**Background**
We sell drone kit online to pilots who fly by camera view. They want a small ready-to-fly FPV racing quadcopter with 3 inch propellers that runs on one lithium cell, for gardens and small parks. Most returns in this class are crash damage, and customers want to repair a craft at home, not post it back.

**Goals**
- 8,000 a year, selling near 130 dollars, with a works cost under 50 dollars.
- Ready to fly with its cell: 80 g at most.
- Static thrust at least 2.5 times the weight, and 5 minutes of hover.
- Rated electrical power 74 W at 3.7 V.
- Camera set by hand anywhere from level to 60° up, and staying there in flight.
- Propellers changed without tools; a motor changed with one screwdriver and no soldering.

**Constraints**
- For the mailing tray: within 180 mm square with the blades at any angle, and 80 mm high.
- A crash load of 33 N on any one motor, or on the antenna, must do no lasting damage.
- Dry weather, 0 to 40 °C, with grass and grit.
- Video at 5.8 GHz with a 25 mW setting, and quiet until armed.
- It takes these parts that customers already own:
  - pouch cells 17 x 6.2 x 60 mm, 450 mAh, 12.5 g, with a PH 2.0 plug
  - catalogue 3 inch propellers, hub 10 mm across, for a 1.5 mm shaft
  - nano cameras 14 mm wide, with an M2 thread in each side
  - SMA antennas, 1/4-36 thread
  - flight boards with M2 holes on a 25.5 mm square
- The maker is a general small-products firm. Metal cutting, sheet and tube work, casting, plastics moulding and printing, finishing and electronics assembly are in reach, along with ordinary catalogue suppliers.

---

**What the numbers ask of each rotor**

I size for 71 g, the sum of the pieces as they stand. A hover then needs 0.071 x 9.81 / 4 = 0.17 N from each rotor. The power limit gives each motor 74 / 3.7 / 4 = 5 A. The crash load of 33 N equals a 50 g stop of a 67 g craft, and it sizes the frame.

**Keeping everything out of the blades**

Motors stand 57.5 mm from the centre on the diagonals, so neighbours are 81.3 mm apart. Propellers 75.9 mm across pass each other with 5.4 mm to spare. The swept square is 81.3 + 75.9 = 157 mm.

| Choice | Taken | Alternative, and why it loses |
|---|---|---|
| Rotor protection | open X plate, with lobes round each motor | Four ducts, even 15 high and 0.8 thick, weigh 4 x π x 78 x 15 x 0.8 x 1.05 / 1000 = 12 g. That makes 83 g. Open blades can cut, so the board stops all four motors as soon as one is blocked; how fast has to be tested. The first strike can still cut, so the manual tells pilots to fly clear of people and unplug the cell before touching a blade. |
| Place of the cell | under the plate, lengthwise | Above the board it lies at blade height. Its corners are 34 mm from a motor's axis, inside the 38 mm blade. |
| Flight and motor control | one board | A second bare board of 29 x 29 x 1 adds 1.6 g, plus plugs and assembly time. |
| Plate | aluminium 7075-T6 | Carbon laminate saves 4 g and bears harder crashes, but costs more to buy and cut, and carries heat less well. |
| Shell | soft moulded TPU | A hard shell passes an antenna blow straight to its fixings and needs nuts to hold it. |

**An arm that takes a crash**

Each arm is 4.5 wide and 2 thick. Its section modulus is 4.5 x 2² / 6 = 3.0 mm³. Where it begins to widen, 32 mm from the motor, 33 N gives 33 x 32 / 3.0 = 352 MPa. The worst place is beside the windows in the middle, at an estimated 485 MPa, against a yield of about 500. Three lobes at each motor reach 10.0 from its axis, 2.4 beyond the bell, so a flat wall across the arm's end meets them before the bell. Square to the flight they lead by only 8.1 x cos 45° + 1.9 - 7.6 = 0.03 mm, so they have to grow.

**A motor round a 1.5 mm shaft**

The motor is a direct-drive outrunner with a 12 mm stator, nine teeth, twelve magnets and 11,500 rpm per volt. That is 60 / (2π x 11,500) = 0.83 mN m per amp.

| State | Speed, thrust (estimates) | Torque | Current |
|---|---|---|---|
| Hover | 8,700 rpm, 0.17 N | 1.2 mN m | 2 A in the motor's leads, about 0.7 A from the cell |
| Rated | 14,800 rpm, 0.49 N | (5 - 0.5) x 0.83 = 3.7 mN m | 5 A |
| Peak, one motor | 19,000 rpm, up to 0.85 N | (8 - 0.5) x 0.83 = 6.2 mN m | 8 A |

Two shielded bearings, 1.5 x 4 x 2, sit 4.9 apart between centres in the base's tube. Thrust passes from the shaft through an E-clip and a shim into the lower bearing, which bears up against a shoulder. A flange on the shaft carries downward pushes into the upper bearing.

The propeller is a push fit, 1.49 on 1.5. It holds an estimated 38 N, far over the thrust, and comes off by hand. The bell also has the hub's two M2 holes.

**A shell held by its own softness**

Four M2 screws come up through the plate and become studs, with two nuts on each. The board floats on them in silicone grommets. The canopy's 1.8 mm holes are pushed over the bare threads and grip them without nuts.

The camera seat is 13.8 wide for a 14 mm camera. On each side an M2 screw squeezes 1.5 mm of wall by 0.2 mm. The estimated friction is 100 N mm, while a 50 g stop asks for under 2. The camera turns from 9° down to 98° up before its board meets the hood.

The antenna jack sits in a 3 mm shelf behind the hood, its hexagon in a pocket against turning. A leg carries the shelf on the rear stud.

The battery holder is a soft open band. Two ribs stand 0.45 mm into the cell's room, so the cell slides to the balance point and stays there in flight.

**Wires through the windows**

Three leads run along the top of each arm under tape, dip into a window in the plate and turn up into a plug under the board. The plugs stop 0.1 mm above the plate's top face, so without the windows the board could not move on its grommets.

The video transmitter is a bought module with a quiet mode and a 25 mW setting. It lies on thermal tape over the plate's middle ribs. The antenna's coaxial lead has slack, so that the canopy can be lifted.

**Pieces and how they are made**

At 8,000 a year, printing canopies at about an hour each would take 8,000 machine hours. The cost aim therefore pays for moulds.

| Piece | Material | Process | What it asks of the shape |
|---|---|---|---|
| Frame plate | aluminium 7075-T6 | routed, anodised | one set-up, from below |
| Motor base | aluminium 7075-T6 | turned, milled, tapped | undercuts at both bearing seats |
| Lamination, 28 | electrical steel M270-35A | stamped | rounded slots, a notch for stacking |
| Bell | aluminium 7075-T6 | turned, milled | windows open from above |
| Flux ring | mild steel S235 | turned from tube | plain ring |
| Shaft | stainless steel 420 | turned, hardened, ground | plain ground diameters |
| Canopy | TPU | moulded, three slides | about 1° draft, thin wall |
| Battery holder | TPU | moulded, one slide | flat parting face, straight bay |
| Flight board | FR4 | etched, placed, reflowed | motor sockets below |

Propellers, bearings, magnets, camera, antenna, transmitter, connectors, screws, strap and cell are bought.

**Building it, and mending it**

1. Build and balance the motors, then screw them on from below.
2. Fit the holder, studs and nuts while the plate's middle is bare.
3. Stick down the transmitter, plug in the board and lower it on the studs.
4. Fit jack and camera to the canopy, push it down and plug in the camera.
5. Tape the arms, close the strap round the front left one, then fit antenna, propellers, battery lead and cell.

To change a motor, the owner unplugs the cell and the camera, unclips the battery lead, pulls off the canopy, slips the receiver's lead out of it, lifts the board, unplugs the motor, peels off the tape (on the front left arm, after the strap) and undoes four screws.

**Check against the brief**

| Target | Verdict |
|---|---|
| Cost under 50 dollars | Not costed. Moulded shells, a metal plate and one board serve it. |
| 80 g | Not yet shown: design estimate 63 g, sum of the pieces about 71 g. Wires, the board's chips, the fuse and the other additions still needed come on top and have 9 g left; a whole craft has to be weighed. |
| Thrust 2.5 times weight | To be tested: 4 x 0.49 / 0.70 = 2.8 at 71 g. |
| 5 minutes of hover | To be tested: 0.45 Ah x 0.8 / 3.5 A = 6.2 minutes, with the electronics' share in the 3.5 A. |
| 74 W | Not shown: 4 x 5 A x 3.7 V = 74 W, but 20 A is ten times the battery plug's rating. Heat tests must show for how long it holds. |
| Camera 0 to 60° | Range met: -9 to 98°. Grip to be tested. |
| Tool-free propellers | To be tested: about 38 N by hand, which can also pass through a very small bearing. The manual must tell owners to hold the bell, which spares it. |
| Motor with one screwdriver | Met; the arm needs new tape. |
| 180 mm square, 80 mm high | Met: 157 and 67 mm. |
| 33 N on a motor | To be tested; the margin to yield is about 3%, too thin for an estimate. The ribs beside the windows must be widened first, and the bearings' load worked out. |
| 33 N on the antenna | To be tested. The canopy bends aside and may leave its studs. |
| Grit, 0 to 40 °C | To be tested; the bearings are shielded. |
| Video at 25 mW, quiet until armed | Met by the module; the flight board holds it in its quiet mode until arming. |
| Customers' own parts | Partly missed. Met for cells, with the slack of long leads under a strap, and for propellers, antennas, and cameras whose lead fits the board's camera socket. Other flight boards fit the studs, but their motor sockets must lie over the plate's windows. A blade can cut a longer cell lead and short the cell, so a strap 10 wide round the front left arm holds the slack against the arm's underside. A fold from the leads' bend at the plug, 31 mm from the craft's centre, to 5 mm past the strap, at 51, takes up (51 - 31) x 2 = 40 mm, and the blades turn 12 mm above it. On top of the arm it would reach the turning bell, whose rim is 49.9 from the centre, so the manual shows the fold underneath. For other analogue cameras that run on 5 V, the box is to hold an adapter lead: the board's camera plug on three bare ends, to be soldered to the camera's own lead. Digital cameras, and those that need another voltage, stay missed; we have yet to ask the client whether they must fit. Other boards need taller spacers with longer screws, whose height has to be worked out. Not every board has the blocked-blade stop, the current limits and control of the quiet mode, so the manual lists those that do, once each has been tried on the craft. |

Weak spots, all still open:
- A harder crash bends the plate, where carbon would bear more. Whether that is worth its price is a question for the client.
- The arms ring at an estimated 165 Hz, which is 9,900 rpm and close above hover speed. Balanced bells and the grommets have to deal with it; if flight tests show that they don't, the arms must be stiffened.
- The thinnest cell in the widest holder is held by only about 2.8 N, or 23 g. A 50 g stop pulls with 6.1 N, so the cell needs tighter ribs or a strap.
- The battery and motor plugs run far over their catalogue ratings in bursts, and the battery plug is over its 2 A even in a hover. The board holds the total to 21 A. A plug can still overheat and burn, so the board also limits each burst's length, to a time that heat tests on worn plugs have yet to set; this may cost thrust. A hover has no burst to limit, so the tests must cover it too and set how loose a plug may get before it is replaced; the manual gives that limit. The motor plugs need a type rated for their current. The brief fixes the battery plug, so a larger one needs the client's consent, not yet sought.
- There is no fuse. The radio's arming switch stops the motors, and the plug cuts the power. A crushed lead could short the cell and start a fire, so the red lead needs a fuse at the battery socket. That need is missed: the fuse has to be sized to pass the bursts and tested to blow on a short from a cold, worn cell, and the sleeve has to grow to hold it. The cell's own leads lie before that fuse and are unguarded; they need a crush-proof sleeve.
- Only about 60 of the tape's 195 mm² touches the plate, so the transmitter's temperature needs measuring.

Open points, not yet in the model below:
- Needed before release: fuse, taller spacers with longer screws, adapter lead, larger lobes, wider ribs, motor plugs, firmer hold on the cell, sleeve for its leads.
- To be set by test before release: speed of the blocked-blade stop, burst limit, wear limit for plugs, list of suitable boards.

design.py (build123d, millimetres) builds the pieces and their assembly, and ends with product, the parts list, where each made piece names the folder of its shop programs. Its other words: bodies: what moves as one, the first standing still; joins: how the copies of a body hold; joints: a tree, each at 0 in the pose drawn; holds_by: the pair that keeps a setting, or hand, or load; stops: copies that meet at the end of a range; cables: drawn only; order: each copy with the way it comes from, and how far; show: about six seconds of the product at work; comes_out: pulls right out; in_place: wound, tied or threaded where it sits; yearly: how many are made in a year; spec: the ratings, loads, sizes and flows of such a product; drives: what moves each axis; balances: it walks, flies, swims or balances. Part 1 of 2:

FILE: design.py
"""Three inch FPV quadcopter for one cell: X plate, four 1202.5 outrunners, one board, soft canopy."""
import functools
import math

from build123d import *


CRAFT = Rot(0, 0, 90)  # the pieces are drawn with the nose toward -y; the craft stands with it toward +x
UP = (Align.CENTER, Align.CENTER, Align.MIN)
M2, M2_CLEAR, M2_CORE, M2_SINK = 2.0, 2.2, 1.6, 4.4
MOTOR_SCREW, CAMERA_SCREW, END_SCREW, SIDE_SCREW = 4, 4, 14, 16
HEADS = {  # half sections of M2 heads: ISO 7045, ISO 7046 and a wafer head
    "pan": [(M2 / 2, 0), (2, 0), (2, 0.7), (1.7, 1.3), (1.2, 1.6), (0, 1.6)],
    "countersunk": [(M2 / 2, -1.2), (1.9, -0.3), (1.9, 0), (0, 0)],
    "wafer": [(M2 / 2, 0), (2, 0), (2, 0.4), (1.8, 0.6), (0, 0.6)]}
NUT_W, NUT_H = 4.0, 1.6  # ISO 4032 M2

# Frame plate. Round outlines are lists of (x, y, radius); a negative radius is a hollow.
PLATE_Z, PLATE_T = 10.0, 2.0
DECK = PLATE_Z + PLATE_T
ARM_R, ARM_W = 115 / 2, 4.5
STACK = 25.5  # whoop board pattern, M2 on a square of 25.5
STACK_R = STACK / math.sqrt(2)
NOSE_R, FLANK_R, FLANK_NOTCH = 3.3, 2.8, (19.5, 4.7, -2.0)
NOSE_ROOT, FLANK_ROOT = (22.8, 6.2), (25.4, 7.0)  # where each hollow meets the arm, and its radius
PAD_NECK = (7.6, 2.0)
PAD_LOBES = [(8.1, 120, 1.9), (9.8, 80, -4.0), (4.9, 45, 2.4), (8.9, 27, -2.0)]  # distance, angle from the arm, radius
PAD_TIP = (8.1, 1.9)
MOTOR_PCD, CLIP_HOLE = 9.0, 4.5  # motor face, 4 x M2 on a circle of 9
PLUG_WINDOW = [(9.1, 3.0, 1.6), (14.0, 3.0, 1.6), (14.0, 11.6, 1.6), (9.1, 10.5, 1.6)]
MID_WINDOW, MID_WINDOW_Y, MID_WINDOW_R = (11.2, 13.6), 8.3, 2.0
ARMS = [(-1, -1), (1, -1), (1, 1), (-1, 1)]  # front right, front left, rear left, rear right
POSTS = [(0, -STACK_R), (0, STACK_R), (-STACK_R, 0), (STACK_R, 0)]
NUT_PLACES = [Pos(x, y) * Rot(0, 0, turn) for (x, y), turn in zip(POSTS, (0, 90, 90, 90))]

# Motor, heights over the plate
FOOT_H, FOOT_R, FOOT_GAP = 2.2, 1.8, (4.9, 1.5)
COLLAR_D, TUBE_D, TUBE_H, TUBE_BORE = 6.2, 5.0, 6.9, 3.2
BEARING_BORE, BEARING_D, BEARING_W, INNER_RING_D = 1.5, 4.0, 2.0, 2.3  # 681X
SEAT_D, LEAD_IN = BEARING_D - 0.01, 0.1
RELIEF_D, RELIEF_W = BEARING_D + 0.15, 0.5  # an undercut lets each bearing reach its shoulder
STATOR_D, STATOR_Z, TEETH, SHEETS, SHEET_T = 12.0, 3.5, 9, 7, 0.35
STATOR_BORE, YOKE_R, TOOTH_W, TOOTH_END, SLOT_MOUTH = TUBE_D + 0.04, 3.2, 1.2, 5.3, 0.9
SLOT_CORNER, NOTCH_W, NOTCH_R = 0.18, 0.6, 2.8  # the notch lines the sheets up on a keyed mandrel and clocks the pack on its base
STACK_H, COAT, COAT_RADII = SHEETS * SHEET_T, 0.1, (3.15, 5.85)  # epoxy on slots and faces keeps the wire off the steel
COIL_START, COIL_STEP, COIL_WIDTHS, COIL_OVER = 3.35, 0.6, (2.3, 2.8, 3.2), 0.7
BELL_D, RING_BORE, RING_Z, RING_TOP = 15.2, 13.8, 3.0, 6.8
MAGNETS, MAGNET_ARC, MAGNET_H, AIR_GAP, GLUE = 12, 24, 3.0, 0.15, 0.02
SPIGOT_Z, SPIGOT_BORE, BELL_ROOF, BELL_ROOF_R = 6.2, 12.4, 7.3, 5.7
FINGER_H, FINGER_PLAY = 0.8, 0.5  # a comb on the bell's spigot spaces the magnets; the play is in degrees
BELL_TOP, BELL_FLAT_R, BELL_RIM, BELL_BEVEL = 9.3, 4.2, 7.2, (7.0, 7.8)
WINDOWS, WINDOW_FLOOR = 10, 7.0
WINDOW = [(4.7, 0, 1.0), (6.05, -0.7, 0.8), (6.05, 0.7, 0.8)]
BELL_BORE = 2.0  # the smallest reamer, so the shaft has a collar
SHAFT_D, SHAFT_COLLAR_D = BEARING_BORE, BELL_BORE + 0.02
SHAFT_Z, SHAFT_TOP, SHAFT_BEVEL = -1.4, 13.3, 0.15
SHAFT_FLANGE_D = INNER_RING_D  # the bell is pressed down onto it, and it bears on the upper inner ring
SHIM_T, END_PLAY, CLIP_T, CLIP_D, GROOVE_D = 0.4, 0.05, 0.3, 3.2, 1.2  # DIN 6799 size 1.2
GROOVE_Z, GROOVE_W = -SHIM_T - END_PLAY - CLIP_T, 0.5  # as wide as the narrowest blade

# Propeller, a catalogue part: T mount, pushed on a smooth shaft of 1.5; its two M2 holes, 5 apart, stay empty
HUB_D, HUB_H, HUB_DRAFT, HUB_BORE, HUB_HOLES = 10.0, 5.5, 0.6, SHAFT_D - 0.01, 5.0
HUB_CORE_D, HUB_CORE_AT, HUB_CORE_H = 2.4, 2.8, 4.0
BLADES, BLADE_LAND = 3, 0.3
AEROFOIL = [(0, 0), (0.06, 0.55), (0.16, 0.87), (0.32, 1), (0.55, 0.83), (0.78, 0.45), (1, 0)]  # share of the chord, and of the thickness over the land
BLADE = [  # radius; leading edge across, up; trailing edge across, up; thickness; camber. The root swells into the hub.
    (3.2, 3.3, 4.1, -3.4, 0.8, 2.6, 0.1), (5.6, 3.5, 4.5, -3.4, 0.7, 1.9, 0.3), (8, 3.9, 4.7, -3.7, 0.8, 1.45, 0.4), (12, 4.5, 4.9, -4.1, 1.0, 1.25, 0.5),
    (18, 4.7, 5.0, -4.0, 1.5, 1.05, 0.5), (24, 4.4, 4.9, -3.3, 2.2, 0.9, 0.4), (30, 3.8, 4.6, -2.4, 2.7, 0.75, 0.3),
    (34, 3.1, 4.3, -2.0, 2.9, 0.6, 0.2), (36.5, 2.1, 3.9, -1.7, 2.9, 0.5, 0.15), (37.9, 0.3, 3.4, -1.5, 2.95, 0.4, 0.05)]
BLADE_ANGLES = [111, 276, 183, 81]

# Stack
GROMMET_D, GROMMET_WAIST, GROMMET_FOOT, GROMMET_LIP = 4.6, 3.0, 2.1, 0.9
GROMMET_Z = DECK + 2 * NUT_H
BOARD_Z, BOARD_T, BOARD_W, BOARD_EAR_R, BOARD_TURN = GROMMET_Z + GROMMET_FOOT, 1.0, 29.0, 2.8, 45
SOCKET_OUT, SOCKET_ALONG, PIN_PITCH, SOCKET_SHIFT = 12.4, 5.0, 1.25, 0.45  # PicoBlade, three poles; its body stands further out than its pins
SOCKET_SIZE, SOCKET_WALL, PLUG_PROUD, PLUG_GRIP = (5.5, 3.2, 4.2), 0.5, 1.0, 0.02
# On the board: x, y, turn. The motors' sockets in the order of ARMS; each plug hangs over a window of the plate.
SOCKETS = [(-SOCKET_OUT, SOCKET_ALONG, -90), (SOCKET_ALONG, -SOCKET_OUT, 0), (SOCKET_OUT, -SOCKET_ALONG, 90), (-SOCKET_ALONG, SOCKET_OUT, 180)]
FINE_PITCH, FINE_T, FINE_DEPTH, FINE_PROUD, FINE_WALL = 0.8, 1.75, 2.7, 1.2, 0.3  # JST SUR
CAMERA_POLES, CAMERA_SOCKET = 3, (-1.45, -12.55)  # lies flat under the board's edge, its mouth outward
VIDEO_POLES, VIDEO_SOCKET = 4, (6.3, 12.45)
SUPPLY_PADS, UFL_AT = [(12.6, 1.1), (12.6, 7.8)], (-4.7, -9.2)
VTX_SIZE, VTX_TAPE, VTX_CAN, VTX_CAN_AT = (13.0, 15.0, 0.8), 0.3, (7.4, 9.0, 1.3), (-2.0, 1.0)  # the plate draws its heat
VTX_UFL, VTX_UFL_TURN, VTX_PADS_Y = (4.0, -1.0), 60, -6.3

# Canopy, moulded in soft polyurethane
CANOPY_Z, CANOPY_WALL, CANOPY_ROOF, DRAFT = BOARD_Z + BOARD_T + GROMMET_LIP, 1.3, 1.1, 1.0
SKIN = [  # skirt and hood in one: height; nose y, radius; shoulder x, y, radius; wing tip x, y, radius; flank x, back y
    (17.5, -21.3, 6.0, 3.2, -7.0, 9.8, 20.3, -1.2, 3.7, 9.9, 13.1),
    (CANOPY_Z, -21.0, 6.0, 3.2, -7.0, 9.5, 20.1, -1.2, 3.6, 9.8, 13.0),
    (20.3, -20.7, 6.0, 3.2, -7.0, 9.2, 19.8, -1.2, 3.5, 9.8, 12.9),
    (21.1, -19.7, 6.0, 3.2, -7.1, 8.6, 18.4, -1.3, 3.3, 9.7, 12.8),
    (21.7, -17.8, 6.2, 3.2, -7.4, 7.8, 16.3, -1.5, 3.2, 9.7, 12.7),
    (22.5, -15.9, 7.0, 3.4, -7.9, 6.7, 14.2, -1.7, 3.1, 9.6, 12.6),
    (23.6, -15.1, 7.6, 3.8, -8.4, 5.5, 12.2, -1.9, 3.2, 9.6, 12.5),
    (25.3, -14.6, 7.8, 4.2, -8.6, 4.6, 10.6, -2.0, 3.4, 9.5, 12.4),
    (28.0, -13.9, 7.8, 4.5, -8.4, 4.0, 9.7, -1.6, 3.6, 9.4, 12.3),
    (31.0, -12.7, 7.8, 4.7, -7.6, 3.7, 9.5, -0.6, 3.6, 9.3, 12.2),
    (34.0, -11.0, 7.6, 4.7, -6.0, 3.6, 9.4, 1.0, 3.6, 9.2, 12.0),
    (37.0, -8.5, 7.2, 4.6, -3.6, 3.5, 9.3, 3.0, 3.6, 9.1, 11.6),
    (39.3, -5.6, 6.6, 4.2, -1.2, 3.3, 8.7, 4.0, 3.4, 8.4, 10.2),
    (40.6, -2.9, 5.0, 3.4, 0.8, 2.9, 7.1, 3.8, 2.8, 6.8, 7.8),
    (41.2, -0.3, 3.2, 1.8, 2.2, 2.2, 4.3, 3.0, 2.1, 4.1, 5.6)]
TAIL_R, SKIN_SECTIONS = 2.0, 46
STUD_HOLE, STUD_LEAD_IN, FOOT_BOSS, FOOT_TOP = 1.8, 0.3, (3.9, 3.3), 21.3  # the soft holes grip the threads of the studs
FEET = [(0, -STACK_R, 2.6), (18.2, -0.4, 2.4)]  # solid round the nose stud and the side studs: x, y, radius
NOSE_POCKET, NOSE_FLOOR = 3.4, 20.5
ARCH_FRONT, ARCH_TOP, ARCH_BACK, ARCH_R = -1.6, 26.6, 8.3, 1.6  # behind the wings and under the flanks
STRUT = [(17.4, 0.6, 20.2, 0.8), (15.8, 1.6, 21.1, 1.25), (13.4, 3.0, 22.7, 1.3), (11.2, 4.1, 24.6, 1.45), (9.6, 4.7, 26.5, 2.0), (7.6, 4.9, 29.8, 2.5)]  # x, y, z, radius
SILL = [(0, 25.0, 0.7), (1.7, 25.7, -0.95), (2.0, 27.1, 0.4), (5.4, 24.2, -3.9), (4.6, 30.3, 2.0)]  # the window's lower half: x, z, radius
BROW, BROW_LEAN = (0.8, 34.6, 5.1), 30  # its upper corners over the craft's middle; they rise toward the nose
VENT, VENT_FROM = [(-12.4, 23.1, 0.45), (-9.6, 24.0, 1.4), (-8.8, 25.2, 0.45)], 4.0  # y, z, radius
CROWN_PAD, CROWN_PAD_Y = (4.6, 3.2, 0.2), 3.2
JACK_Y, JACK_HOLE, SHELF_Z, SHELF_T = 12.0, 6.5, 36.7, 3.0  # SMA bulkhead, 1/4-36
FLANGE_H, FLANGE_SEAT = 2.0, 8.2  # a pocket under the shelf holds the jack by its hexagon
BRACKET_Z = SHELF_Z - FLANGE_H
BRACKET_W, BRACKET_FRONT, BRACKET_END, CHEEK_T, CHEEK_TOP, CHEEK_FOOT = 14.8, 6.7, 17.4, 2.4, 41.1, (6.3, 40.1)
LEG_SIZE, LEG_R, LEG_Y, LEG_DRAFT, LEG_HOLE_DEPTH = (4.8, 4.2), 1.5, 18.3, 0.7, 5.5  # one leg carries the bracket on the rear stud
CLEAT_AT, CLEAT, CLEAT_SLOT = (5.3, 16.2), (3.3, 2.0, 2.0), 1.1  # under the bracket, it grips the receiver's lead
AERIAL_L, AERIAL_LEAN = 31.0, (5, 0, 12)  # a quarter wave at 2.44 GHz

# Camera, about its pivot
PIVOT, TILT, TILT_RANGE = (0, -2.4, 30.8), 30, (-9, 98)  # it turns on its two screws until its board meets the hood
CAMERA_W, SEAT_R, PIVOT_RECESS_D, PIVOT_FACE = 14.0, 2.3, 4.4, 8.4  # nano camera, 14 wide
PIVOT_SQUEEZE = 0.1  # each screw squeezes the soft wall from both sides, between its head and the camera
SEAT_W = CAMERA_W - 2 * PIVOT_SQUEEZE
SENSOR_Y, SENSOR_T, HOLDER_W, HOLDER_FRONT, EAR_D = 4.0, 1.0, 9.4, -2.4, 4.0
LENS_D, LENS_BACK, LENS_FRONT, GLASS_D = 9.3, -4.4, -6.8, 7.4
LENS_THREAD, LENS_PITCH = 7.0, 0.35  # M7 lens mount

# Antenna, heights over the floor
SMA_D, SMA_HEX, SMA_NUT_H, JACK_TOP, JACK_TAIL = 6.35, 8.0, 1.8, 48.0, 31.0
PLUG_D, PLUG_Z, PLUG_HEX_Z, PLUG_TOP = 7.7, 44.0, 47.2, 51.5
CAP_D, CAP_Z, CAP_TOP, NECK_D, NECK_Z, CAP_WALL = 17.6, 53.0, 66.8, 12.0, 48.6, 0.8
SEAM_Z, SEAM_GAP, TONGUE_W, TONGUE_Z, TONGUE_TURN = 65.4, 0.15, 12.2, 56.2, 25

# Battery holder, moulded in soft polyurethane, and cell
BAY_W, BAY_H, HOLDER_L, HOLDER_WALL, HOLDER_TOP_T = 17.6, 7.2, 18.0, 1.0, 1.8  # for a pouch cell 17 wide
HOLDER_EAR = [(13.5, -4.3, 4.5), (STACK_R, 0, 3.0), (13.5, 4.3, 4.5)]
BAY_Z = PLATE_Z - HOLDER_TOP_T - BAY_H
RIB_X, RIB_W, RIB_SQUEEZE, RIB_RAMP = 4.5, (2.0, 1.0), 0.45, 4.0  # two ribs under the roof grip the cell; it enters under their ramps
CELL_SIZE, CELL_FRONT, CELL_TRAVEL = (17.0, 60.0, 6.2), -8.0, 28.0  # pushed in as far as the holder's mouth; the travel balances the craft
CELL_Z = BAY_Z + CELL_SIZE[2] / 2
PH_AT, PH_TURN, PH_SIZE, PH_WALL = (23.4, -15.9), 26, (4.6, 7.0, 6.0), 0.5  # JST PH 2.0, two poles
PH_SLOT, SLEEVE_T, SLEEVE_FROM, SLEEVE_NECK, SLEEVE_END, SLEEVE_TAIL = 0.7, 0.25, 0.6, 10.0, 14.5, (1.8, 3.8)  # from the socket's mouth
CLASP_AT, CLASP_L, CLASP_WALL, CLASP_BARB = 11.9, 3.6, (1.0, 1.9), 0.35  # under the holder's left ear, it holds the sleeve's tail

# Arm wraps: from, to, room over the arm
CLEAR_WRAP, CLOTH_WRAP, WRAP_T = (23.5, 48.5, 2.4), (24.0, 40.5, 1.4), 0.25
LEAD_STRAP, STRAP_T = (36.0, 46.0, 2.4), 1.0  # over the front left arm's tape, it holds the slack of long cell leads under the arm
PHASE_WIRE, SIGNAL_WIRE, FINE_WIRE, SUPPLY_WIRE, COAX = 0.7, 0.6, 0.5, 1.3, 1.13


def polar(distance, angle):
    return distance * math.cos(math.radians(angle)), distance * math.sin(math.radians(angle))


def belt(circles):
    """The face inside a band laid anticlockwise round circles (x, y, r); it passes inside those with a negative r."""
    runs = []
    for (x0, y0, r0), (x1, y1, r1) in zip(circles, [*circles[1:], circles[0]]):
        way = math.atan2(y1 - y0, x1 - x0) - math.asin((r1 - r0) / math.hypot(x1 - x0, y1 - y0))
        along, out = Vector(math.cos(way), math.sin(way)), Vector(math.sin(way), -math.cos(way))
        runs.append((Vector(x0, y0) + out * r0, Vector(x1, y1) + out * r1, along))
    edges = []
    for (start, end, along), (after, _, _) in zip(runs, [*runs[1:], runs[0]]):
        edges += [Edge.make_line(start, end), Edge.make_tangent_arc(end, along, after)]
    return Face(Wire(edges))


def turned(points):
    """The half section (r, z) of a round piece."""
    return Plane.XZ * Face(Wire.make_polygon([(r, z) for r, z in points]))


def on_arm(sx, sy, along, across):
    """x and y of a place on an arm; across counts toward the craft's flank."""
    return sx * (along + across) / math.sqrt(2), sy * (along - across) / math.sqrt(2)


def make_frame_plate():
    lobes = [(*polar(d, a), r) for d, a, r in PAD_LOBES]
    half = [(ARM_R - PAD_NECK[0], ARM_W / 2 + PAD_NECK[1], -PAD_NECK[1]), *[(ARM_R + a, b, r) for a, b, r in lobes]]
    arm = [(FLANK_ROOT[0], ARM_W / 2 + FLANK_ROOT[1], -FLANK_ROOT[1]), *half, (ARM_R + PAD_TIP[0], 0, PAD_TIP[1]),
           *[(a, -b, r) for a, b, r in half[::-1]], (NOSE_ROOT[0], -ARM_W / 2 - NOSE_ROOT[1], -NOSE_ROOT[1])]
    quarter = [FLANK_NOTCH, *[(*on_arm(1, 1, a, b), r) for a, b, r in arm]]
    rear = [(STACK_R, 0, FLANK_R), *quarter, (0, STACK_R, NOSE_R), *[(-x, y, r) for x, y, r in quarter[::-1]]]
    with BuildPart() as plate:
        with BuildSketch():
            add(belt(rear + [(-x, -y, r) for x, y, r in rear]))
            for sx, sy in ARMS:
                add(belt([(sx * x, sy * y, r) for x, y, r in PLUG_WINDOW[::sx * sy]]), mode=Mode.SUBTRACT)
            with Locations((0, MID_WINDOW_Y), (0, -MID_WINDOW_Y)):
                RectangleRounded(*MID_WINDOW, MID_WINDOW_R, mode=Mode.SUBTRACT)
        extrude(amount=PLATE_T)
        with Locations(*POSTS):
            Hole(M2_CLEAR / 2)
        with Locations(*POSTS[:2]):  # sunk from below, over the cell
            Cone(M2_SINK / 2, M2 / 2, (M2_SINK - M2) / 2, align=UP, mode=Mode.SUBTRACT)
        with Locations(*[on_arm(*arm, ARM_R, 0) for arm in ARMS]):
            Hole(CLIP_HOLE / 2)
            with PolarLocations(MOTOR_PCD / 2, 4):
                Hole(M2_CLEAR / 2)
    return plate.part


def base_cross(grow=0.0):
    return belt([circle for k in range(4) for circle in
                 ((*polar(MOTOR_PCD / 2, 90 * k), FOOT_R + grow), (*polar(FOOT_GAP[0], 90 * k + 45), grow - FOOT_GAP[1]))])


def make_motor_base():
    with BuildPart() as base:
        extrude(base_cross(), FOOT_H, dir=(0, 0, 1))
        Cylinder(COLLAR_D / 2, STATOR_Z, align=UP)
        Cylinder(TUBE_D / 2, TUBE_H, align=UP)
        seat = [(SEAT_D / 2 + LEAD_IN, 0), (SEAT_D / 2, LEAD_IN), (SEAT_D / 2, BEARING_W - RELIEF_W), (RELIEF_D / 2, BEARING_W - RELIEF_W),
                (RELIEF_D / 2, BEARING_W), (TUBE_BORE / 2, BEARING_W)]
        revolve(turned([(0, 0), *seat, *[(r, TUBE_H - z) for r, z in seat[::-1]], (0, TUBE_H)]), mode=Mode.SUBTRACT)
        chamfer(base.edges().group_by(Axis.Z)[-1].sort_by(SortBy.RADIUS)[-1], LEAD_IN)
        with PolarLocations(MOTOR_PCD / 2, 4):
            Hole(M2 / 2)
    return base.part


def stator_slot():
    """Corners of the slot that lies about +x, open through the rim."""
    half = 180 / TEETH
    flank = [Vector(x, y).rotate(Axis.Z, -half) for x, y in ((YOKE_R, TOOTH_W / 2), (TOOTH_END, TOOTH_W / 2))]
    lip = flank[1].X - (SLOT_MOUTH / 2 - abs(flank[1].Y)) * math.tan(math.radians(half))
    side = [(p.X, p.Y) for p in flank] + [(lip, -SLOT_MOUTH / 2), (STATOR_D / 2 + 0.3, -SLOT_MOUTH / 2)]
    return side + [(x, -y) for x, y in side[::-1]]


def stator_notch():
    """Corners of the notch in the bore, under a tooth."""
    return [tuple(Vector(x, side * NOTCH_W / 2).rotate(Axis.Z, 180 / TEETH))[:2]
            for x, side in ((NOTCH_R, -1), (NOTCH_R, 1), (NOTCH_R - 0.9, 1), (NOTCH_R - 0.9, -1))]


def slot_face():
    with BuildSketch() as slot:
        Polygon(*stator_slot(), align=None)
        fillet(slot.vertices(), SLOT_CORNER)
    return slot.sketch


def make_lamination():
    slot = slot_face()
    with BuildPart() as sheet:
        with BuildSketch():
            Circle(STATOR_D / 2)
            Circle(STATOR_BORE / 2, mode=Mode.SUBTRACT)
            Polygon(*stator_notch(), align=None, mode=Mode.SUBTRACT)
            with PolarLocations(0, TEETH):
                add(slot, mode=Mode.SUBTRACT)
        extrude(amount=SHEET_T)
    return sheet.part


def make_stator_coat():
    """The bore and the pole faces stay bare."""
    slot = slot_face()
    lined = Face(slot.face().outer_wire().offset_2d(-COAT))
    with BuildPart() as coat:
        with BuildSketch(Plane.XY.offset(-COAT)):
            Circle(COAT_RADII[1])
            Circle(COAT_RADII[0], mode=Mode.SUBTRACT)
            with PolarLocations(0, TEETH):
                add(lined, mode=Mode.SUBTRACT)
        extrude(amount=STACK_H + 2 * COAT)
        with BuildSketch():
            Circle(STATOR_D / 2)
            with PolarLocations(0, TEETH):
                add(slot, mode=Mode.SUBTRACT)
        extrude(amount=STACK_H, mode=Mode.SUBTRACT)
    return coat.part


def make_winding():
    """Nine coils in delta, and the ring of crossovers under them."""
    with BuildPart() as coil:
        for k, width in enumerate(COIL_WIDTHS):
            with BuildSketch(Plane.YZ.offset(COIL_START + k * COIL_STEP)):
                with Locations((0, STACK_H / 2)):
                    RectangleRounded(width, STACK_H + 2 * COIL_OVER - 0.1 * (k % 2), 0.9)
                    Rectangle(TOOTH_W + 2 * COAT, STACK_H + 2 * COAT, mode=Mode.SUBTRACT)
            extrude(amount=COIL_STEP)
    with BuildPart() as winding:
        with PolarLocations(0, TEETH, 180 / TEETH):
            add(coil.part)
        with BuildSketch(Plane.XY.offset(-COIL_OVER - 0.2)):
            Circle(COIL_START + 0.6)
            Circle(COIL_START + 0.1, mode=Mode.SUBTRACT)
        extrude(amount=0.4)
    return winding.part


def bell_section():
    spigot, tips = RING_BORE / 2 - GLUE, SPIGOT_Z - FINGER_H
    return [(BELL_BORE / 2, BELL_ROOF + LEAD_IN / 2), (BELL_BORE / 2 + LEAD_IN / 2, BELL_ROOF), (BELL_ROOF_R, BELL_ROOF), (SPIGOT_BORE / 2, RING_TOP),
            (SPIGOT_BORE / 2, tips), (spigot, tips), (spigot, RING_TOP), (BELL_D / 2, RING_TOP), (BELL_D / 2, BELL_RIM), BELL_BEVEL,
            (BELL_FLAT_R, BELL_TOP), (BELL_BORE / 2, BELL_TOP)]


def make_bell():
    with BuildPart() as bell:
        revolve(turned(bell_section()))
        with BuildSketch(Plane.XY.offset(SPIGOT_Z)):
            with PolarLocations(0, MAGNETS):
                Polygon(*[polar(r, side * (MAGNET_ARC + FINGER_PLAY) / 2) for r, side in ((BELL_D, -1), (BELL_D, 1), (BELL_FLAT_R, 1), (BELL_FLAT_R, -1))], align=None)
        extrude(amount=-FINGER_H, mode=Mode.SUBTRACT)
        with BuildSketch(Plane.XY.offset(WINDOW_FLOOR)):
            with PolarLocations(0, WINDOWS, 180 / WINDOWS):
                add(belt(WINDOW))
        extrude(amount=BELL_TOP, mode=Mode.SUBTRACT)
        with PolarLocations(HUB_HOLES / 2, 2):
            Hole(M2 / 2, depth=2 * BELL_TOP)
    return bell.part


def ring(outside, bore, height):
    with BuildPart() as piece:
        Cylinder(outside / 2, height, align=UP)
        Hole(bore / 2)
    return piece.part


def make_flux_ring():
    return ring(BELL_D, RING_BORE, RING_TOP - RING_Z)


def make_magnet():
    inside, outside = STATOR_D / 2 + AIR_GAP, RING_BORE / 2 - GLUE
    with BuildPart() as magnet:
        revolve(turned([(inside, 0), (outside, 0), (outside, MAGNET_H), (inside, MAGNET_H)]), revolution_arc=MAGNET_ARC)
    return magnet.part


def make_shaft():
    journal, collar, bevel = SHAFT_D / 2, SHAFT_COLLAR_D / 2, SHAFT_BEVEL
    with BuildPart() as shaft:
        revolve(turned([(0, SHAFT_Z), (journal - bevel, SHAFT_Z), (journal, SHAFT_Z + bevel), (journal, GROOVE_Z),
                        (GROOVE_D / 2, GROOVE_Z), (GROOVE_D / 2, GROOVE_Z + GROOVE_W), (journal, GROOVE_Z + GROOVE_W),
                        (journal, TUBE_H), (SHAFT_FLANGE_D / 2, TUBE_H), (SHAFT_FLANGE_D / 2, BELL_ROOF), (collar, BELL_ROOF),
                        (collar, BELL_TOP - collar + journal),
                        (journal, BELL_TOP), (journal, SHAFT_TOP - bevel), (journal - bevel, SHAFT_TOP), (0, SHAFT_TOP)]))
    return shaft.part


def make_outer_ring():
    """With the shields and the balls' room."""
    race, shield, edge = INNER_RING_D / 2 + 0.03, 1.65, BEARING_D / 2
    with BuildPart() as piece:
        revolve(turned([(race, 0.1), (shield, 0.1), (shield, 0), (edge, 0), (edge, BEARING_W), (shield, BEARING_W),
                        (shield, BEARING_W - 0.1), (race, BEARING_W - 0.1)]))
    return piece.part


def make_inner_ring():
    return ring(INNER_RING_D, BEARING_BORE, BEARING_W)


def make_shim():
    return ring(INNER_RING_D, SHAFT_D + 0.05, SHIM_T)


def make_clip():
    with BuildPart() as clip:
        with BuildSketch():
            Circle(CLIP_D / 2)
            Circle(GROOVE_D / 2, mode=Mode.SUBTRACT)
            Polygon((0, -0.5), (0.5, -0.5), (CLIP_D / 2, -0.9), (CLIP_D / 2, 0.9), (0.5, 0.5), (0, 0.5), align=None, mode=Mode.SUBTRACT)
        extrude(amount=CLIP_T)
    return clip.part


def blade_line(row, side):
    """Points from the leading to the trailing edge of a blade section: its back (side 1) or its face (-1)."""
    x, lead_y, lead_z, trail_y, trail_z, thickness, camber = row
    return [Vector(x, lead_y + (trail_y - lead_y) * t,
                   lead_z + (trail_z - lead_z) * t + 4 * camber * t * (1 - t) + side * (BLADE_LAND + share * (thickness - BLADE_LAND)) / 2)
            for t, share in AEROFOIL]


def blade_curve(points):
    return Edge.make_spline(points, parameters=[t ** 0.75 for t, _ in AEROFOIL])


def make_propeller_ccw():
    """Turns anticlockwise, seen from above."""
    sections = []
    for row in BLADE:
        back, face = blade_line(row, 1), blade_line(row, -1)
        sections.append(Face(Wire([blade_curve(back), Edge.make_line(back[-1], face[-1]), blade_curve(face), Edge.make_line(face[0], back[0])])))
    with BuildPart() as blade:
        loft(sections)
    with BuildPart() as prop:
        Cone(HUB_D / 2, HUB_D / 2 - HUB_H * math.tan(math.radians(HUB_DRAFT)), HUB_H, align=UP)
        fillet(prop.edges().sort_by(Axis.Z)[-1], 0.3)
        with PolarLocations(0, BLADES):
            add(blade.part)
        Hole(HUB_BORE / 2)
        Cone(HUB_BORE / 2 + 0.2, HUB_BORE / 2, 0.3, align=UP, mode=Mode.SUBTRACT)
        with PolarLocations(HUB_HOLES / 2, 2):
            Hole(M2 / 2)
        with PolarLocations(HUB_CORE_AT, 2, 90):
            Cone(HUB_CORE_D / 2, HUB_CORE_D / 2 - 0.1, HUB_CORE_H, align=UP, mode=Mode.SUBTRACT)
    return prop.part


def make_propeller_cw():
    other = make_propeller_ccw()
    with BuildPart() as prop:
        mirror(other, about=Plane.XZ)
    return prop.part


def board_outline():
    """A square with a round ear at each grommet."""
    hollow = 1.5
    side = [(STACK / 2, -STACK / 2, BOARD_EAR_R), (BOARD_W / 2 + hollow, -9, -hollow), (BOARD_W / 2 + hollow, 9, -hollow)]
    return belt([(*tuple(Vector(x, y).rotate(Axis.Z, 90 * k))[:2], r) for k in range(4) for x, y, r in side])


def make_flight_board():
    with BuildPart() as board:
        extrude(board_outline(), BOARD_T, dir=(0, 0, 1))
        with GridLocations(STACK, STACK, 2, 2):
            Hole(GROMMET_WAIST / 2)
    return board.part


def make_grommet():
    bore, waist, lip, top = M2 / 2 + 0.02, GROMMET_WAIST / 2, GROMMET_D / 2, GROMMET_FOOT + BOARD_T + GROMMET_LIP
    with BuildPart() as grommet:
        revolve(turned([(bore, 0), (lip - 0.4, 0), (lip, 0.4), (lip, GROMMET_FOOT), (waist, GROMMET_FOOT), (waist, top - GROMMET_LIP),
                        (lip, top - GROMMET_LIP), (lip, top - 0.4), (lip - 0.4, top), (bore, top)]))
    return grommet.part


def make_socket():
    """Hangs from z = 0, open below."""
    length, width, height = SOCKET_SIZE
    with BuildPart() as socket:
        with Locations((0, 0, -height)):
            Box(length, width, height, align=UP)
            Box(length - 2 * SOCKET_WALL, width - 2 * SOCKET_WALL, height - 0.7, align=UP, mode=Mode.SUBTRACT)
            Box(0.3, width, height - 1.2, align=UP, mode=Mode.SUBTRACT)
    return socket.part


def make_plug():
    length, width, height = SOCKET_SIZE
    with BuildPart() as plug:
        with Locations((0, 0, -height - PLUG_PROUD)):
            Box(length - 2 * SOCKET_WALL, width - 2 * SOCKET_WALL + PLUG_GRIP, height + PLUG_PROUD - 0.7, align=UP)
            Box(length - 0.3, width - 0.6, PLUG_PROUD, align=UP)
            with GridLocations(PIN_PITCH, 1, 3, 1):
                Box(0.85, 0.9, 1.2, align=UP, mode=Mode.SUBTRACT)
    return plug.part


def fine_socket(poles):
    """Hangs from z = 0, open below."""
    length = poles * FINE_PITCH + 2.2
    with BuildPart() as socket:
        with Locations((0, 0, -FINE_DEPTH)):
            Box(length, FINE_T, FINE_DEPTH, align=UP)
            Box(length - 1.4, FINE_T - 2 * FINE_WALL, FINE_DEPTH - 0.7, align=UP, mode=Mode.SUBTRACT)
    return socket.part


def fine_plug(poles):
    length = poles * FINE_PITCH + 0.8
    with BuildPart() as plug:
        with Locations((0, 0, -FINE_DEPTH - FINE_PROUD)):
            Box(length, FINE_T - 2 * FINE_WALL + PLUG_GRIP, FINE_DEPTH + FINE_PROUD - 0.7, align=UP)
            Box(length + 1, FINE_T - 0.2, FINE_PROUD, align=UP)
            with GridLocations(FINE_PITCH, 1, poles, 1):
                Box(0.65, 0.65, 0.9, align=UP, mode=Mode.SUBTRACT)
    return plug.part


def make_camera_socket():
    return fine_socket(CAMERA_POLES)


def make_camera_plug():
    return fine_plug(CAMERA_POLES)


def make_video_socket():
    return fine_socket(VIDEO_POLES)


def make_video_plug():
    return fine_plug(VIDEO_POLES)


def make_video_transmitter():
    """Its board, the screening can and the holes for its four leads."""
    with BuildPart() as unit:
        Box(*VTX_SIZE, align=UP)
        with Locations((*VTX_CAN_AT, VTX_SIZE[2])):
            Box(*VTX_CAN, align=UP)
        with Locations((0, VTX_PADS_Y)):
            with GridLocations(PIN_PITCH, 1, VIDEO_POLES, 1):
                Hole(FINE_WIRE / 2 + 0.05)
    return unit.part


def make_thermal_tape():
    with BuildPart() as tape:
        Box(*VTX_SIZE[:2], VTX_TAPE, align=UP)
    return tape.part


def make_coax_socket():
    with BuildPart() as socket:
        Box(2.6, 2.6, 0.35, align=UP)
        Cylinder(1.0, 1.25, align=UP)
    return socket.part


def make_coax_plug():
    """U.FL plug, its lead toward +x."""
    with BuildPart() as plug:
        with Locations((0, 0, 0.35)):
            Cylinder(1.4, 2.1, align=UP)
        with Locations((1.7, 0, 1.0)):
            Box(2.6, 1.6, 1.45, align=UP)
        Cylinder(1.0 - PLUG_GRIP / 4, 1.25, align=UP, mode=Mode.SUBTRACT)
    return plug.part


def even(rows, count):
    """Rows at even steps, on curves through the given ones that never overshoot them."""
    steps = [math.dist(a[:4], b[:4]) for a, b in zip(rows, rows[1:])]
    rates = [[(v - u) / h for u, v in zip(a, b)] for a, b, h in zip(rows, rows[1:], steps)]
    slopes = [rates[0], *([2 * p * q / (p + q) if p * q > 0 else 0 for p, q in zip(a, b)] for a, b in zip(rates, rates[1:])), rates[-1]]
    out = []
    for i in range(count):
        s, k = i * sum(steps) / (count - 1), 0
        while k < len(steps) - 1 and s > steps[k]:
            s, k = s - steps[k], k + 1
        t, h = s / steps[k], steps[k]
        out.append([(1 + 2 * t) * (1 - t) ** 2 * a + t * (1 - t) ** 2 * h * p + t * t * (3 - 2 * t) * b + t * t * (t - 1) * h * q
                    for a, b, p, q in zip(rows[k], rows[k + 1], slopes[k], slopes[k + 1])])
    return out


def mirrored(half):
    """Circles for belt(): those of the right half, then their mirror images."""
    return [*half, *[(-x, y, r) for x, y, r in half[::-1] if x]]


def slope(angle, length):
    return length * math.tan(math.radians(angle))


def drafted(plane, circles, depth):
    """A solid through the belt of circles(distance) on the plane and at the depth, widening by the draft."""
    return Solid.make_loft([(plane.offset(far) * belt([(x, y, r + slope(DRAFT, abs(far))) for x, y, r in circles(far)])).outer_wire()
                            for far in (0, depth)], ruled=True)


@functools.cache
def skin(share=0.0):
    """The canopy's outside or, with a share of 1, the room in it."""
    wall, sections = share * CANOPY_WALL, []
    for z, nose, nose_r, x, y, r, tip, tip_y, tip_r, flank, back in even(SKIN, SKIN_SECTIONS):
        half = [(0, nose + nose_r, nose_r), (x, y, r), (tip - tip_r, tip_y, tip_r), (flank - TAIL_R, back - TAIL_R, TAIL_R)]
        sections.append((Pos(0, 0, z - share * CANOPY_ROOF) * belt(mirrored([(x, y, r - wall) for x, y, r in half]))).outer_wire())
    return Solid.make_loft(sections)


def feet(top=CANOPY_Z + 5):
    return [Solid.make_cylinder(r, top - DECK, Plane((x, y, DECK))) for x, y, r in mirrored(FEET)]


def arch():
    """The opening behind the wings, under the flanks and under the bracket."""
    low = CANOPY_Z - 2
    with BuildPart() as opening:
        with BuildSketch(Plane.YZ) as side:
            Polygon((ARCH_FRONT - slope(3, ARCH_TOP - low), low), (2 * STACK_R, low), (2 * STACK_R, BRACKET_Z),
                    (ARCH_BACK + slope(6, BRACKET_Z - ARCH_TOP), BRACKET_Z), (ARCH_BACK, ARCH_TOP), (ARCH_FRONT, ARCH_TOP), align=None)
            fillet(side.vertices().sort_by_distance((ARCH_FRONT, ARCH_TOP))[0], ARCH_R)
            fillet(side.vertices().sort_by_distance((ARCH_BACK, ARCH_TOP))[0], ARCH_R / 2)
        extrude(amount=STACK, both=True)
    return opening.part.cut(*feet(FOOT_TOP))


@functools.cache
def canopy_blank():
    """The canopy without its window, vents and pivot holes."""
    shelf_top = SHELF_Z + SHELF_T
    room, opening, in_wall = skin(1).cut(*feet()), arch(), skin(0.5)
    struts = [Solid.make_loft([Plane((side * x, y, z), x_dir=(0, 0.6, 0.8), z_dir=(1, 0, 0)) * Wire.make_circle(r) for x, y, z, r in STRUT]) for side in (1, -1)]
    with BuildPart() as seats:  # the camera is clamped between two ribs that run up into the roof
        for side in (1, -1):
            for x, r in ((SEAT_W / 2, SEAT_R), (SEAT_W / 2 + 2, SEAT_R + 1.6)):
                with BuildSketch(Plane.YZ.offset(side * x)):
                    add(belt([(*PIVOT[1:], r), (PIVOT[1], CHEEK_TOP, r + 0.4)]))
            loft(ruled=True)
        add(in_wall, mode=Mode.INTERSECT)
    with BuildPart() as bracket:  # a shelf between two cheeks
        with BuildSketch(Plane.YZ) as cheek:
            Polygon((BRACKET_FRONT, BRACKET_Z), (BRACKET_END, BRACKET_Z), (BRACKET_END - slope(DRAFT, CHEEK_TOP - BRACKET_Z), CHEEK_TOP),
                    (JACK_Y, CHEEK_TOP), CHEEK_FOOT, align=None)
            fillet(cheek.vertices().group_by(Axis.Y)[-1], 0.8)
        extrude(amount=BRACKET_W / 2, both=True)
        with BuildSketch(Plane.XY.offset(BRACKET_Z)):
            Rectangle(BRACKET_W, 2 * STACK)
        extrude(amount=10, taper=DRAFT, mode=Mode.INTERSECT)
    with BuildPart() as canopy:
        add(skin())
        split(bisect_by=Plane.XY.offset(CANOPY_Z))
        add(opening, mode=Mode.SUBTRACT)
        add(struts)
        add(room, mode=Mode.SUBTRACT)
        add(seats.part)
        add(bracket.part)
        with BuildSketch(Plane.XY.offset(shelf_top)):
            with Locations((0, JACK_Y + 2)):
                RectangleRounded(BRACKET_W - 2 * CHEEK_T, SMA_HEX + 5.6, 2)
        extrude(amount=3, taper=-10, mode=Mode.SUBTRACT)
        with BuildSketch(Plane.XY.offset(SKIN[-1][0] - 0.5)):  # raised pad on the crown
            with Locations((0, CROWN_PAD_Y)):
                RectangleRounded(*CROWN_PAD[:2], 0.6)
        extrude(amount=0.5 + CROWN_PAD[2])
        for z in (CANOPY_Z, BRACKET_Z, shelf_top):  # the leg is widest under the bracket
            with BuildSketch(Plane.XY.offset(z)):
                with Locations((0, LEG_Y)):
                    less = slope(LEG_DRAFT, abs(z - BRACKET_Z))
                    RectangleRounded(*[size - 2 * less for size in LEG_SIZE], LEG_R - less)
        loft(ruled=True)
        with Locations((*CLEAT_AT, BRACKET_Z - CLEAT[2])):
            Box(*CLEAT, align=UP)
            Box(CLEAT_SLOT, *CLEAT[1:], align=UP, mode=Mode.SUBTRACT)
        # seat of the antenna's jack
        with BuildSketch(Plane.XY.offset(SHELF_Z)):
            with Locations((0, JACK_Y)):
                RegularPolygon(FLANGE_SEAT / 2, 6, major_radius=False)
        extrude(amount=-FLANGE_H, taper=-DRAFT, mode=Mode.SUBTRACT)
        with Locations((0, JACK_Y, SHELF_Z)):
            Cone(JACK_HOLE / 2 + slope(DRAFT, SHELF_T), JACK_HOLE / 2, SHELF_T, align=UP, mode=Mode.SUBTRACT)
        # feet: a flat seat round each side stud, and a hexagonal pocket in the nose
        with Locations(*[(x, y, CANOPY_Z) for x, y in POSTS[2:]]):
            Cone(FOOT_BOSS[0] / 2, FOOT_BOSS[1] / 2, FOOT_TOP - CANOPY_Z, align=UP)
        with BuildSketch(Plane.XY.offset(NOSE_FLOOR)):
            with Locations(POSTS[0]):
                RegularPolygon(NOSE_POCKET / 2, 6, major_radius=False)
        extrude(amount=4, taper=-DRAFT, mode=Mode.SUBTRACT)
        with Locations(*[(x, y, CANOPY_Z) for x, y in POSTS]):
            Cylinder(STUD_HOLE / 2, LEG_HOLE_DEPTH, align=UP, mode=Mode.SUBTRACT)
            Cone(STUD_HOLE / 2 + STUD_LEAD_IN, STUD_HOLE / 2, STUD_LEAD_IN, align=UP, mode=Mode.SUBTRACT)
    return canopy.part


def canopy_window():
    """With the V and the slot in its sill."""
    x, z, r = BROW
    return drafted(Plane.XZ, lambda ahead: mirrored([*SILL, (x, z + slope(BROW_LEAN, ahead), r)]), 30)


def canopy_side_holes(side):
    """The vent at the hood's foot, and the camera screw's hole with its recess."""
    vent = drafted(Plane.YZ.offset(side * VENT_FROM), lambda _: VENT, side * 30)
    with BuildPart() as pivot:
        revolve(turned([(0, SEAT_W / 2 - 1), (M2_CLEAR / 2, SEAT_W / 2 - 1), (M2_CLEAR / 2, PIVOT_FACE), (PIVOT_RECESS_D / 2, PIVOT_FACE),
                        (PIVOT_RECESS_D / 2 + slope(DRAFT, 26), PIVOT_FACE + 26), (0, PIVOT_FACE + 26)]))
    return [vent, Pos(PIVOT) * Rot(0, side * 90, 0) * pivot.part]


def make_canopy():
    blank, openings = canopy_blank(), [canopy_window(), *canopy_side_holes(1), *canopy_side_holes(-1)]
    with BuildPart() as canopy:
        add(blank)
        add(openings, mode=Mode.SUBTRACT)
    return canopy.part


def make_camera_board():
    """The camera looks toward -y. Sensor, crystal, regulator and small parts stand on its board."""
    with BuildPart() as board:
        with BuildSketch(Plane.XZ.offset(-SENSOR_Y)):
            RectangleRounded(CAMERA_W - 0.4, CAMERA_W, 0.6)
        extrude(amount=-SENSOR_T)
        with BuildSketch(Plane.XZ.offset(-SENSOR_Y)):
            Rectangle(4.6, 4.0)
            with Locations((4.9, -5.8)):
                Rectangle(2.5, 1.8)
            with Locations(*[(x, -5.9) for x in (-5.6, -4.3, -3, -1.7, -0.4, 0.9, 2.2)], *[(x, 5.9) for x in (-5.6, -4.3, -3, -1.7, -0.4)]):
                Rectangle(0.7, 1.3)
            with Locations((5.8, 3.6), (5.8, -3.5), (-5.8, 3.6), (-5.8, -3.5)):
                Rectangle(1.0, 1.7)
        extrude(amount=0.6)
        with BuildSketch(Plane.XZ.offset(-SENSOR_Y - SENSOR_T)):
            with Locations((-1.5, 0.5)):
                Rectangle(6, 6)
        extrude(amount=-0.8)
        with BuildSketch(Plane.XZ.offset(-SENSOR_Y)):
            with Locations(*[(x, 5.8) for x in (1.6, 2.9, 4.2)]):
                Circle(0.35)
        extrude(amount=-SENSOR_T, mode=Mode.SUBTRACT)
    return board.part


def make_lens_holder():
    with BuildPart() as holder:
        with BuildSketch(Plane.XZ.offset(-SENSOR_Y)):
            RectangleRounded(HOLDER_W, HOLDER_W, 0.8)
        extrude(amount=SENSOR_Y - HOLDER_FRONT)
        Cylinder(EAR_D / 2, CAMERA_W, rotation=(0, 90, 0))
        Cylinder(M2 / 2, CAMERA_W, rotation=(0, 90, 0), mode=Mode.SUBTRACT)
        Cylinder(LENS_THREAD / 2, 20, rotation=(90, 0, 0), mode=Mode.SUBTRACT)
    return holder.part


def make_lens_barrel():
    """Along its own z, which points forward from the pivot."""
    thread, rim, glass = LENS_THREAD / 2, LENS_D / 2, GLASS_D / 2
    with BuildPart() as barrel:
        revolve(turned([(2, -2), (thread, -2), (thread, -LENS_BACK), (rim, -LENS_BACK), (rim, -LENS_FRONT - 0.3),
                        (rim - 0.3, -LENS_FRONT), (glass, -LENS_FRONT), (glass, -LENS_FRONT - 1.2), (1.5, -LENS_FRONT - 1.2), (1.5, 3)]))
    return barrel.part


def make_lens_glass():
    with BuildPart() as glass:
        with BuildSketch(Plane.XZ):
            with BuildLine():
                Polyline((0, 1.7), (0, 0), (GLASS_D / 2, 0), (GLASS_D / 2, 0.9))
                TangentArc((0, 1.7), (GLASS_D / 2, 0.9), tangent=(1, 0))
            make_face()
        revolve()
    return glass.part


def hexagon(across, z, height):
    """A hexagon with bevelled corners, two flats facing y."""
    flat, corner = across / 2, across / math.sqrt(3)
    with BuildPart() as piece:
        with BuildSketch(Plane.XY.offset(z)):
            RegularPolygon(corner, 6)
        extrude(amount=height)
        revolve(turned([(0, z), (flat - 0.05, z), (corner + 0.05, z + 0.3), (corner + 0.05, z + height - 0.3),
                        (flat - 0.05, z + height), (0, z + height)]), mode=Mode.INTERSECT)
    return piece.part


def make_sma_jack():
    flange = hexagon(SMA_HEX, SHELF_Z - FLANGE_H, FLANGE_H)
    pitch, first = 25.4 / 36, SHELF_Z + SHELF_T + SMA_NUT_H + 0.1
    crests = [(SMA_D / 2 - 0.35 * (k % 2), first + k * pitch / 2) for k in range(7)]
    with BuildPart() as jack:
        revolve(turned([(COAX / 2, JACK_TAIL), (1.3, JACK_TAIL), (1.3, JACK_TAIL + 3), (2.2, JACK_TAIL + 3), (2.2, SHELF_Z - 1),
                        (SMA_D / 2, SHELF_Z - 1), *crests, (SMA_D / 2, JACK_TOP), (2.3, JACK_TOP), (2.3, JACK_TOP - 2),
                        (0, JACK_TOP - 2), (0, JACK_TAIL + 3), (COAX / 2, JACK_TAIL + 3)]))
        add(flange)
    return jack.part


def make_sma_nut():
    blank = hexagon(SMA_HEX, 0, SMA_NUT_H)
    with BuildPart() as nut:
        add(blank)
        Hole(SMA_D / 2)
    return nut.part

def make_antenna_plug():
    grip = hexagon(SMA_HEX, PLUG_HEX_Z, PLUG_TOP - PLUG_HEX_Z)
    with BuildPart() as plug:
        revolve(turned([(0, PLUG_Z), (PLUG_D / 2 - 0.2, PLUG_Z), (PLUG_D / 2, PLUG_Z + 0.2), (PLUG_D / 2, PLUG_TOP),
                        (1.1, PLUG_TOP), (1.1, CAP_TOP - 4), (0, CAP_TOP - 4)]))
        add(grip)
        with Locations((0, 0, PLUG_Z)):
            Cylinder(SMA_D / 2, JACK_TOP - PLUG_Z, align=UP, mode=Mode.SUBTRACT)
    return plug.part


def make_antenna_element():
    """Two discs and four leaning arms round the feed"""
    low, high = CAP_Z + 3, CAP_TOP - 4.6
    with BuildPart() as element:
        with Locations((0, 0, low), (0, 0, high)):
            Cylinder(6.5, 0.6, align=UP)
        for k in range(4):
            loft([Pos(*polar(5.5, 90 * k + turn), z) * Face(Wire.make_circle(0.45)) for turn, z in ((0, low + 0.3), (50, high + 0.3))])
        Hole(1.1, depth=CAP_TOP)
    return element.part


def antenna_shell():
    cap, neck, wall = CAP_D / 2, NECK_D / 2, CAP_WALL
    grip = hexagon(SMA_HEX, PLUG_HEX_Z, PLUG_TOP - PLUG_HEX_Z)
    with BuildPart() as shell:
        with BuildSketch(Plane.XZ) as half:
            Polygon((0, NECK_Z), (neck - 0.2, NECK_Z), (neck + 0.2, CAP_Z), (cap, CAP_Z), (cap, CAP_TOP), (0, CAP_TOP), align=None)
            for corner, radius in (((neck - 0.2, NECK_Z), 1.2), ((neck + 0.2, CAP_Z), 1.0), ((cap, CAP_Z), 1.4), ((cap, CAP_TOP), 0.9)):
                fillet(half.vertices().sort_by_distance(corner)[0], radius)
        revolve()
        revolve(turned([(0, PLUG_TOP), (neck - 1.2, PLUG_TOP), (neck - 1.2, CAP_Z + wall), (cap - wall - 0.5, CAP_Z + wall), (cap - wall, CAP_Z + wall + 0.5),
                        (cap - wall, CAP_TOP - wall), (0, CAP_TOP - wall)]), mode=Mode.SUBTRACT)
        add(grip, mode=Mode.SUBTRACT)
    return shell.part


def antenna_seam(gap):
    """All that lies over the seam: the lid and its two tongues."""
    half, top, low = TONGUE_W / 2 + gap, SEAM_Z - gap, TONGUE_Z - gap
    side = [(half - 3, low + 3, 3), (half + 1.2, top - 1.2, -1.2), (CAP_D, top + 1, 1), (CAP_D, CAP_TOP + 3, 1)]
    with BuildPart() as over:
        with BuildSketch(Plane.XZ):
            add(belt(side + [(-x, z, r) for x, z, r in side[::-1]]))
        extrude(amount=CAP_D, both=True)
    return over.part


def make_antenna_lid():
    shell, over = antenna_shell(), antenna_seam(0)
    with BuildPart() as lid:
        add(shell)
        add(over, rotation=(0, 0, TONGUE_TURN), mode=Mode.INTERSECT)
    return lid.part


def make_antenna_cup():
    shell, over = antenna_shell(), antenna_seam(SEAM_GAP)
    with BuildPart() as cup:
        add(shell)
        add(over, rotation=(0, 0, TONGUE_TURN), mode=Mode.SUBTRACT)
        with BuildSketch(Plane.XY.offset(CAP_Z + CAP_WALL)):  # the lip behind the seam
            Circle(CAP_D / 2 - CAP_WALL)
            Circle(CAP_D / 2 - CAP_WALL - 0.5, mode=Mode.SUBTRACT)
        extrude(amount=CAP_TOP - CAP_Z - 2 * CAP_WALL)
    return cup.part


def holder_bay():
    """The room for the cell, open at both ends."""
    roof, low, end = BAY_Z + BAY_H, BAY_Z + CELL_SIZE[2] - RIB_SQUEEZE, HOLDER_L / 2
    with BuildPart() as rib:
        with BuildSketch(Plane.XZ):
            with Locations((0, roof)):
                Trapezoid(RIB_W[0], roof - low, math.degrees(math.atan2(roof - low, (RIB_W[0] - RIB_W[1]) / 2)), rotation=180, align=(Align.CENTER, Align.MIN))
        extrude(amount=HOLDER_L, both=True)
        split(bisect_by=Plane((0, end - RIB_RAMP, low), z_dir=(0, low - roof, RIB_RAMP)))
    with BuildPart() as bay:
        with BuildSketch(Plane.XZ.offset(end)):
            with Locations((0, BAY_Z + BAY_H / 2)):
                RectangleRounded(BAY_W, BAY_H, 0.5)
        extrude(amount=-2 * HOLDER_L)
        with Locations((RIB_X, 0), (-RIB_X, 0)):
            add(rib.part, mode=Mode.SUBTRACT)
    return bay.part


def holder_blank():
    """The holder without its bay."""
    half, tail_top = SLEEVE_TAIL[0] / 2, SLEEVE_T + (PH_SIZE[2] + SLEEVE_TAIL[1]) / 2
    low = tail_top - SLEEVE_TAIL[1]
    cheek = [(half, tail_top + 0.1), (half, low + 0.45), (half - CLASP_BARB, low), (half, low - 0.9), (half + CLASP_WALL[0], low - 0.9), (half + CLASP_WALL[1], PLATE_Z)]
    with BuildPart() as clasp:  # two barbed cheeks for the battery lead
        with BuildSketch(Plane.XZ):
            Polygon(*cheek, *[(-x, z) for x, z in cheek[::-1]], align=None)
        extrude(amount=CLASP_L / 2, both=True)
        with BuildSketch(Plane.XY.offset(PLATE_Z)):
            Rectangle(HOLDER_L, CLASP_L)
        extrude(amount=-PLATE_Z, taper=DRAFT, mode=Mode.INTERSECT)
    with BuildPart() as holder:
        with BuildSketch(Plane.XY.offset(PLATE_Z)):
            add(belt(HOLDER_EAR + [(-x, -y, r) for x, y, r in HOLDER_EAR]))
        extrude(amount=HOLDER_TOP_T, dir=(0, 0, -1))
        with BuildSketch():
            Rectangle(BAY_W + 2 * HOLDER_WALL, HOLDER_L - 2 * slope(DRAFT, PLATE_Z))
        extrude(amount=PLATE_Z, taper=-DRAFT)
        with Locations(*POSTS[2:]):
            Hole(M2_CLEAR / 2, depth=PLATE_Z)
        with Locations(Pos(PH_AT) * Rot(0, 0, PH_TURN) * Pos(0, CLASP_AT)):
            add(clasp.part)
    return holder.part


def make_battery_holder():
    blank, bay = holder_blank(), holder_bay()
    with BuildPart() as holder:
        add(blank)
        add(bay, mode=Mode.SUBTRACT)
    return holder.part


def make_cell():
    with BuildPart() as cell:
        Box(*CELL_SIZE, align=(Align.CENTER, Align.MIN, Align.CENTER))
        fillet(cell.edges(), 1.2)
    return cell.part


def make_battery_socket():
    """On its narrow side, its mouth at y = 0."""
    width, length, height = PH_SIZE
    with BuildPart() as socket:
        Box(width, length, height, align=(Align.CENTER, Align.MIN, Align.MIN))
        with Locations((0, 0, PH_WALL)):
            Box(width - 2 * PH_WALL, length - 2, height - 2 * PH_WALL, align=(Align.CENTER, Align.MIN, Align.MIN), mode=Mode.SUBTRACT)
        Box(PH_SLOT, length - 3, PH_WALL, align=(Align.CENTER, Align.MIN, Align.MIN), mode=Mode.SUBTRACT)
    return socket.part


def make_socket_sleeve():
    """Shrunk over the battery socket, its solder joints and its two leads."""
    width, length, height = PH_SIZE
    wide = (width + 2 * SLEEVE_T - PLUG_GRIP, height + 2 * SLEEVE_T, SLEEVE_T + 0.02)
    narrow = (*SLEEVE_TAIL, SLEEVE_TAIL[0] / 2 - 0.05)
    with BuildPart() as sleeve:
        for less, mode in ((0, Mode.ADD), (SLEEVE_T, Mode.SUBTRACT)):
            for y, (w, h, r) in ((SLEEVE_FROM, wide), (length + 0.2, wide), (SLEEVE_NECK, narrow), (SLEEVE_END, narrow)):
                with BuildSketch(Plane.XZ.offset(-y)):
                    with Locations((0, height / 2)):
                        RectangleRounded(w - 2 * less, h - 2 * less, r - less)
            loft(ruled=True, mode=mode)
    return sleeve.part


def make_cell_plug():
    width, length, height = PH_SIZE
    with BuildPart() as plug:
        with Locations((0, -0.8, PH_WALL)):
            Box(width - 2 * PH_WALL + PLUG_GRIP, length - 1.2, height - 2 * PH_WALL, align=(Align.CENTER, Align.MIN, Align.MIN))
        with Locations(*[(0, -0.8, height / 2 + z) for z in (-1, 1)]):
            Box(1.5, 3, 1.5, mode=Mode.SUBTRACT)
    return plug.part


def wrap(start, end, room, under=0.0, thick=WRAP_T):
    """Tape round an arm and its three leads, along x from the craft's middle."""
    def section(grow):
        edge, corner = ARM_W / 2, 0.01 + grow
        return belt([(-edge, 0, corner), (edge, 0, corner), (edge, PLATE_T, corner), (0.8, PLATE_T + room - 0.7, 0.7 + grow),
                     (-0.8, PLATE_T + room - 0.7, 0.7 + grow), (-edge, PLATE_T, corner)])
    with BuildPart() as tape:
        with BuildSketch(Plane.YZ.offset(start)):
            add(section(under + thick))
            add(section(under + 0.01), mode=Mode.SUBTRACT)
        extrude(amount=end - start)
    return tape.part


def make_clear_wrap():
    return wrap(*CLEAR_WRAP)


def make_cloth_wrap():
    return wrap(*CLOTH_WRAP)


def make_lead_strap():
    return wrap(*LEAD_STRAP, WRAP_T, STRAP_T)


def screw(length, kind):
    """M2 with a cross recess."""
    head = HEADS[kind]
    with BuildPart() as piece:
        revolve(turned([(0, -length), (0.75, -length), (M2 / 2, 0.25 - length), *head]))
        with Locations((0, 0, head[-1][1] - (0.5 if kind == "wafer" else 0.9))):
            Box(1.9, 0.45, 1, align=UP, mode=Mode.SUBTRACT)
            Box(0.45, 1.9, 1, align=UP, mode=Mode.SUBTRACT)
    return piece.part


def make_nut():
    blank = hexagon(NUT_W, 0, NUT_H)
    with BuildPart() as nut:
        add(blank)
        Hole(M2 / 2)
    return nut.part


MOTORS = [CRAFT * Pos(*on_arm(*arm, ARM_R, 0), DECK) for arm in ARMS]
ROTORS = [motor * Rot(0, 0, angle) for motor, angle in zip(MOTORS, BLADE_ANGLES)]
ARM_PLACES = [CRAFT * Pos(0, 0, PLATE_Z) * Rot(0, 0, math.degrees(math.atan2(sy, sx))) for sx, sy in ARMS]
BOARD = CRAFT * Pos(0, 0, BOARD_Z) * Rot(0, 0, BOARD_TURN)
SOCKET_PLACES = [BOARD * Pos(x, y) * Rot(0, 0, turn) * Pos(0, -SOCKET_SHIFT) for x, y, turn in SOCKETS]
CAMERA_PORT = BOARD * Pos(*CAMERA_SOCKET, -FINE_T / 2) * Rot(-90, 0, 0) * Pos(0, 0, FINE_DEPTH / 2)
VIDEO_PORT = BOARD * Pos(VIDEO_SOCKET)
VTX = CRAFT * Pos(0, 0, DECK + VTX_TAPE)
RADIO_UFL = BOARD * Pos(*UFL_AT, BOARD_T) * Rot(0, 0, 90 - BOARD_TURN)
VIDEO_UFL = VTX * Pos(*VTX_UFL, VTX_SIZE[2]) * Rot(0, 0, VTX_UFL_TURN)
AERIAL = CRAFT * Pos(*CLEAT_AT, BRACKET_Z - COAX / 2)
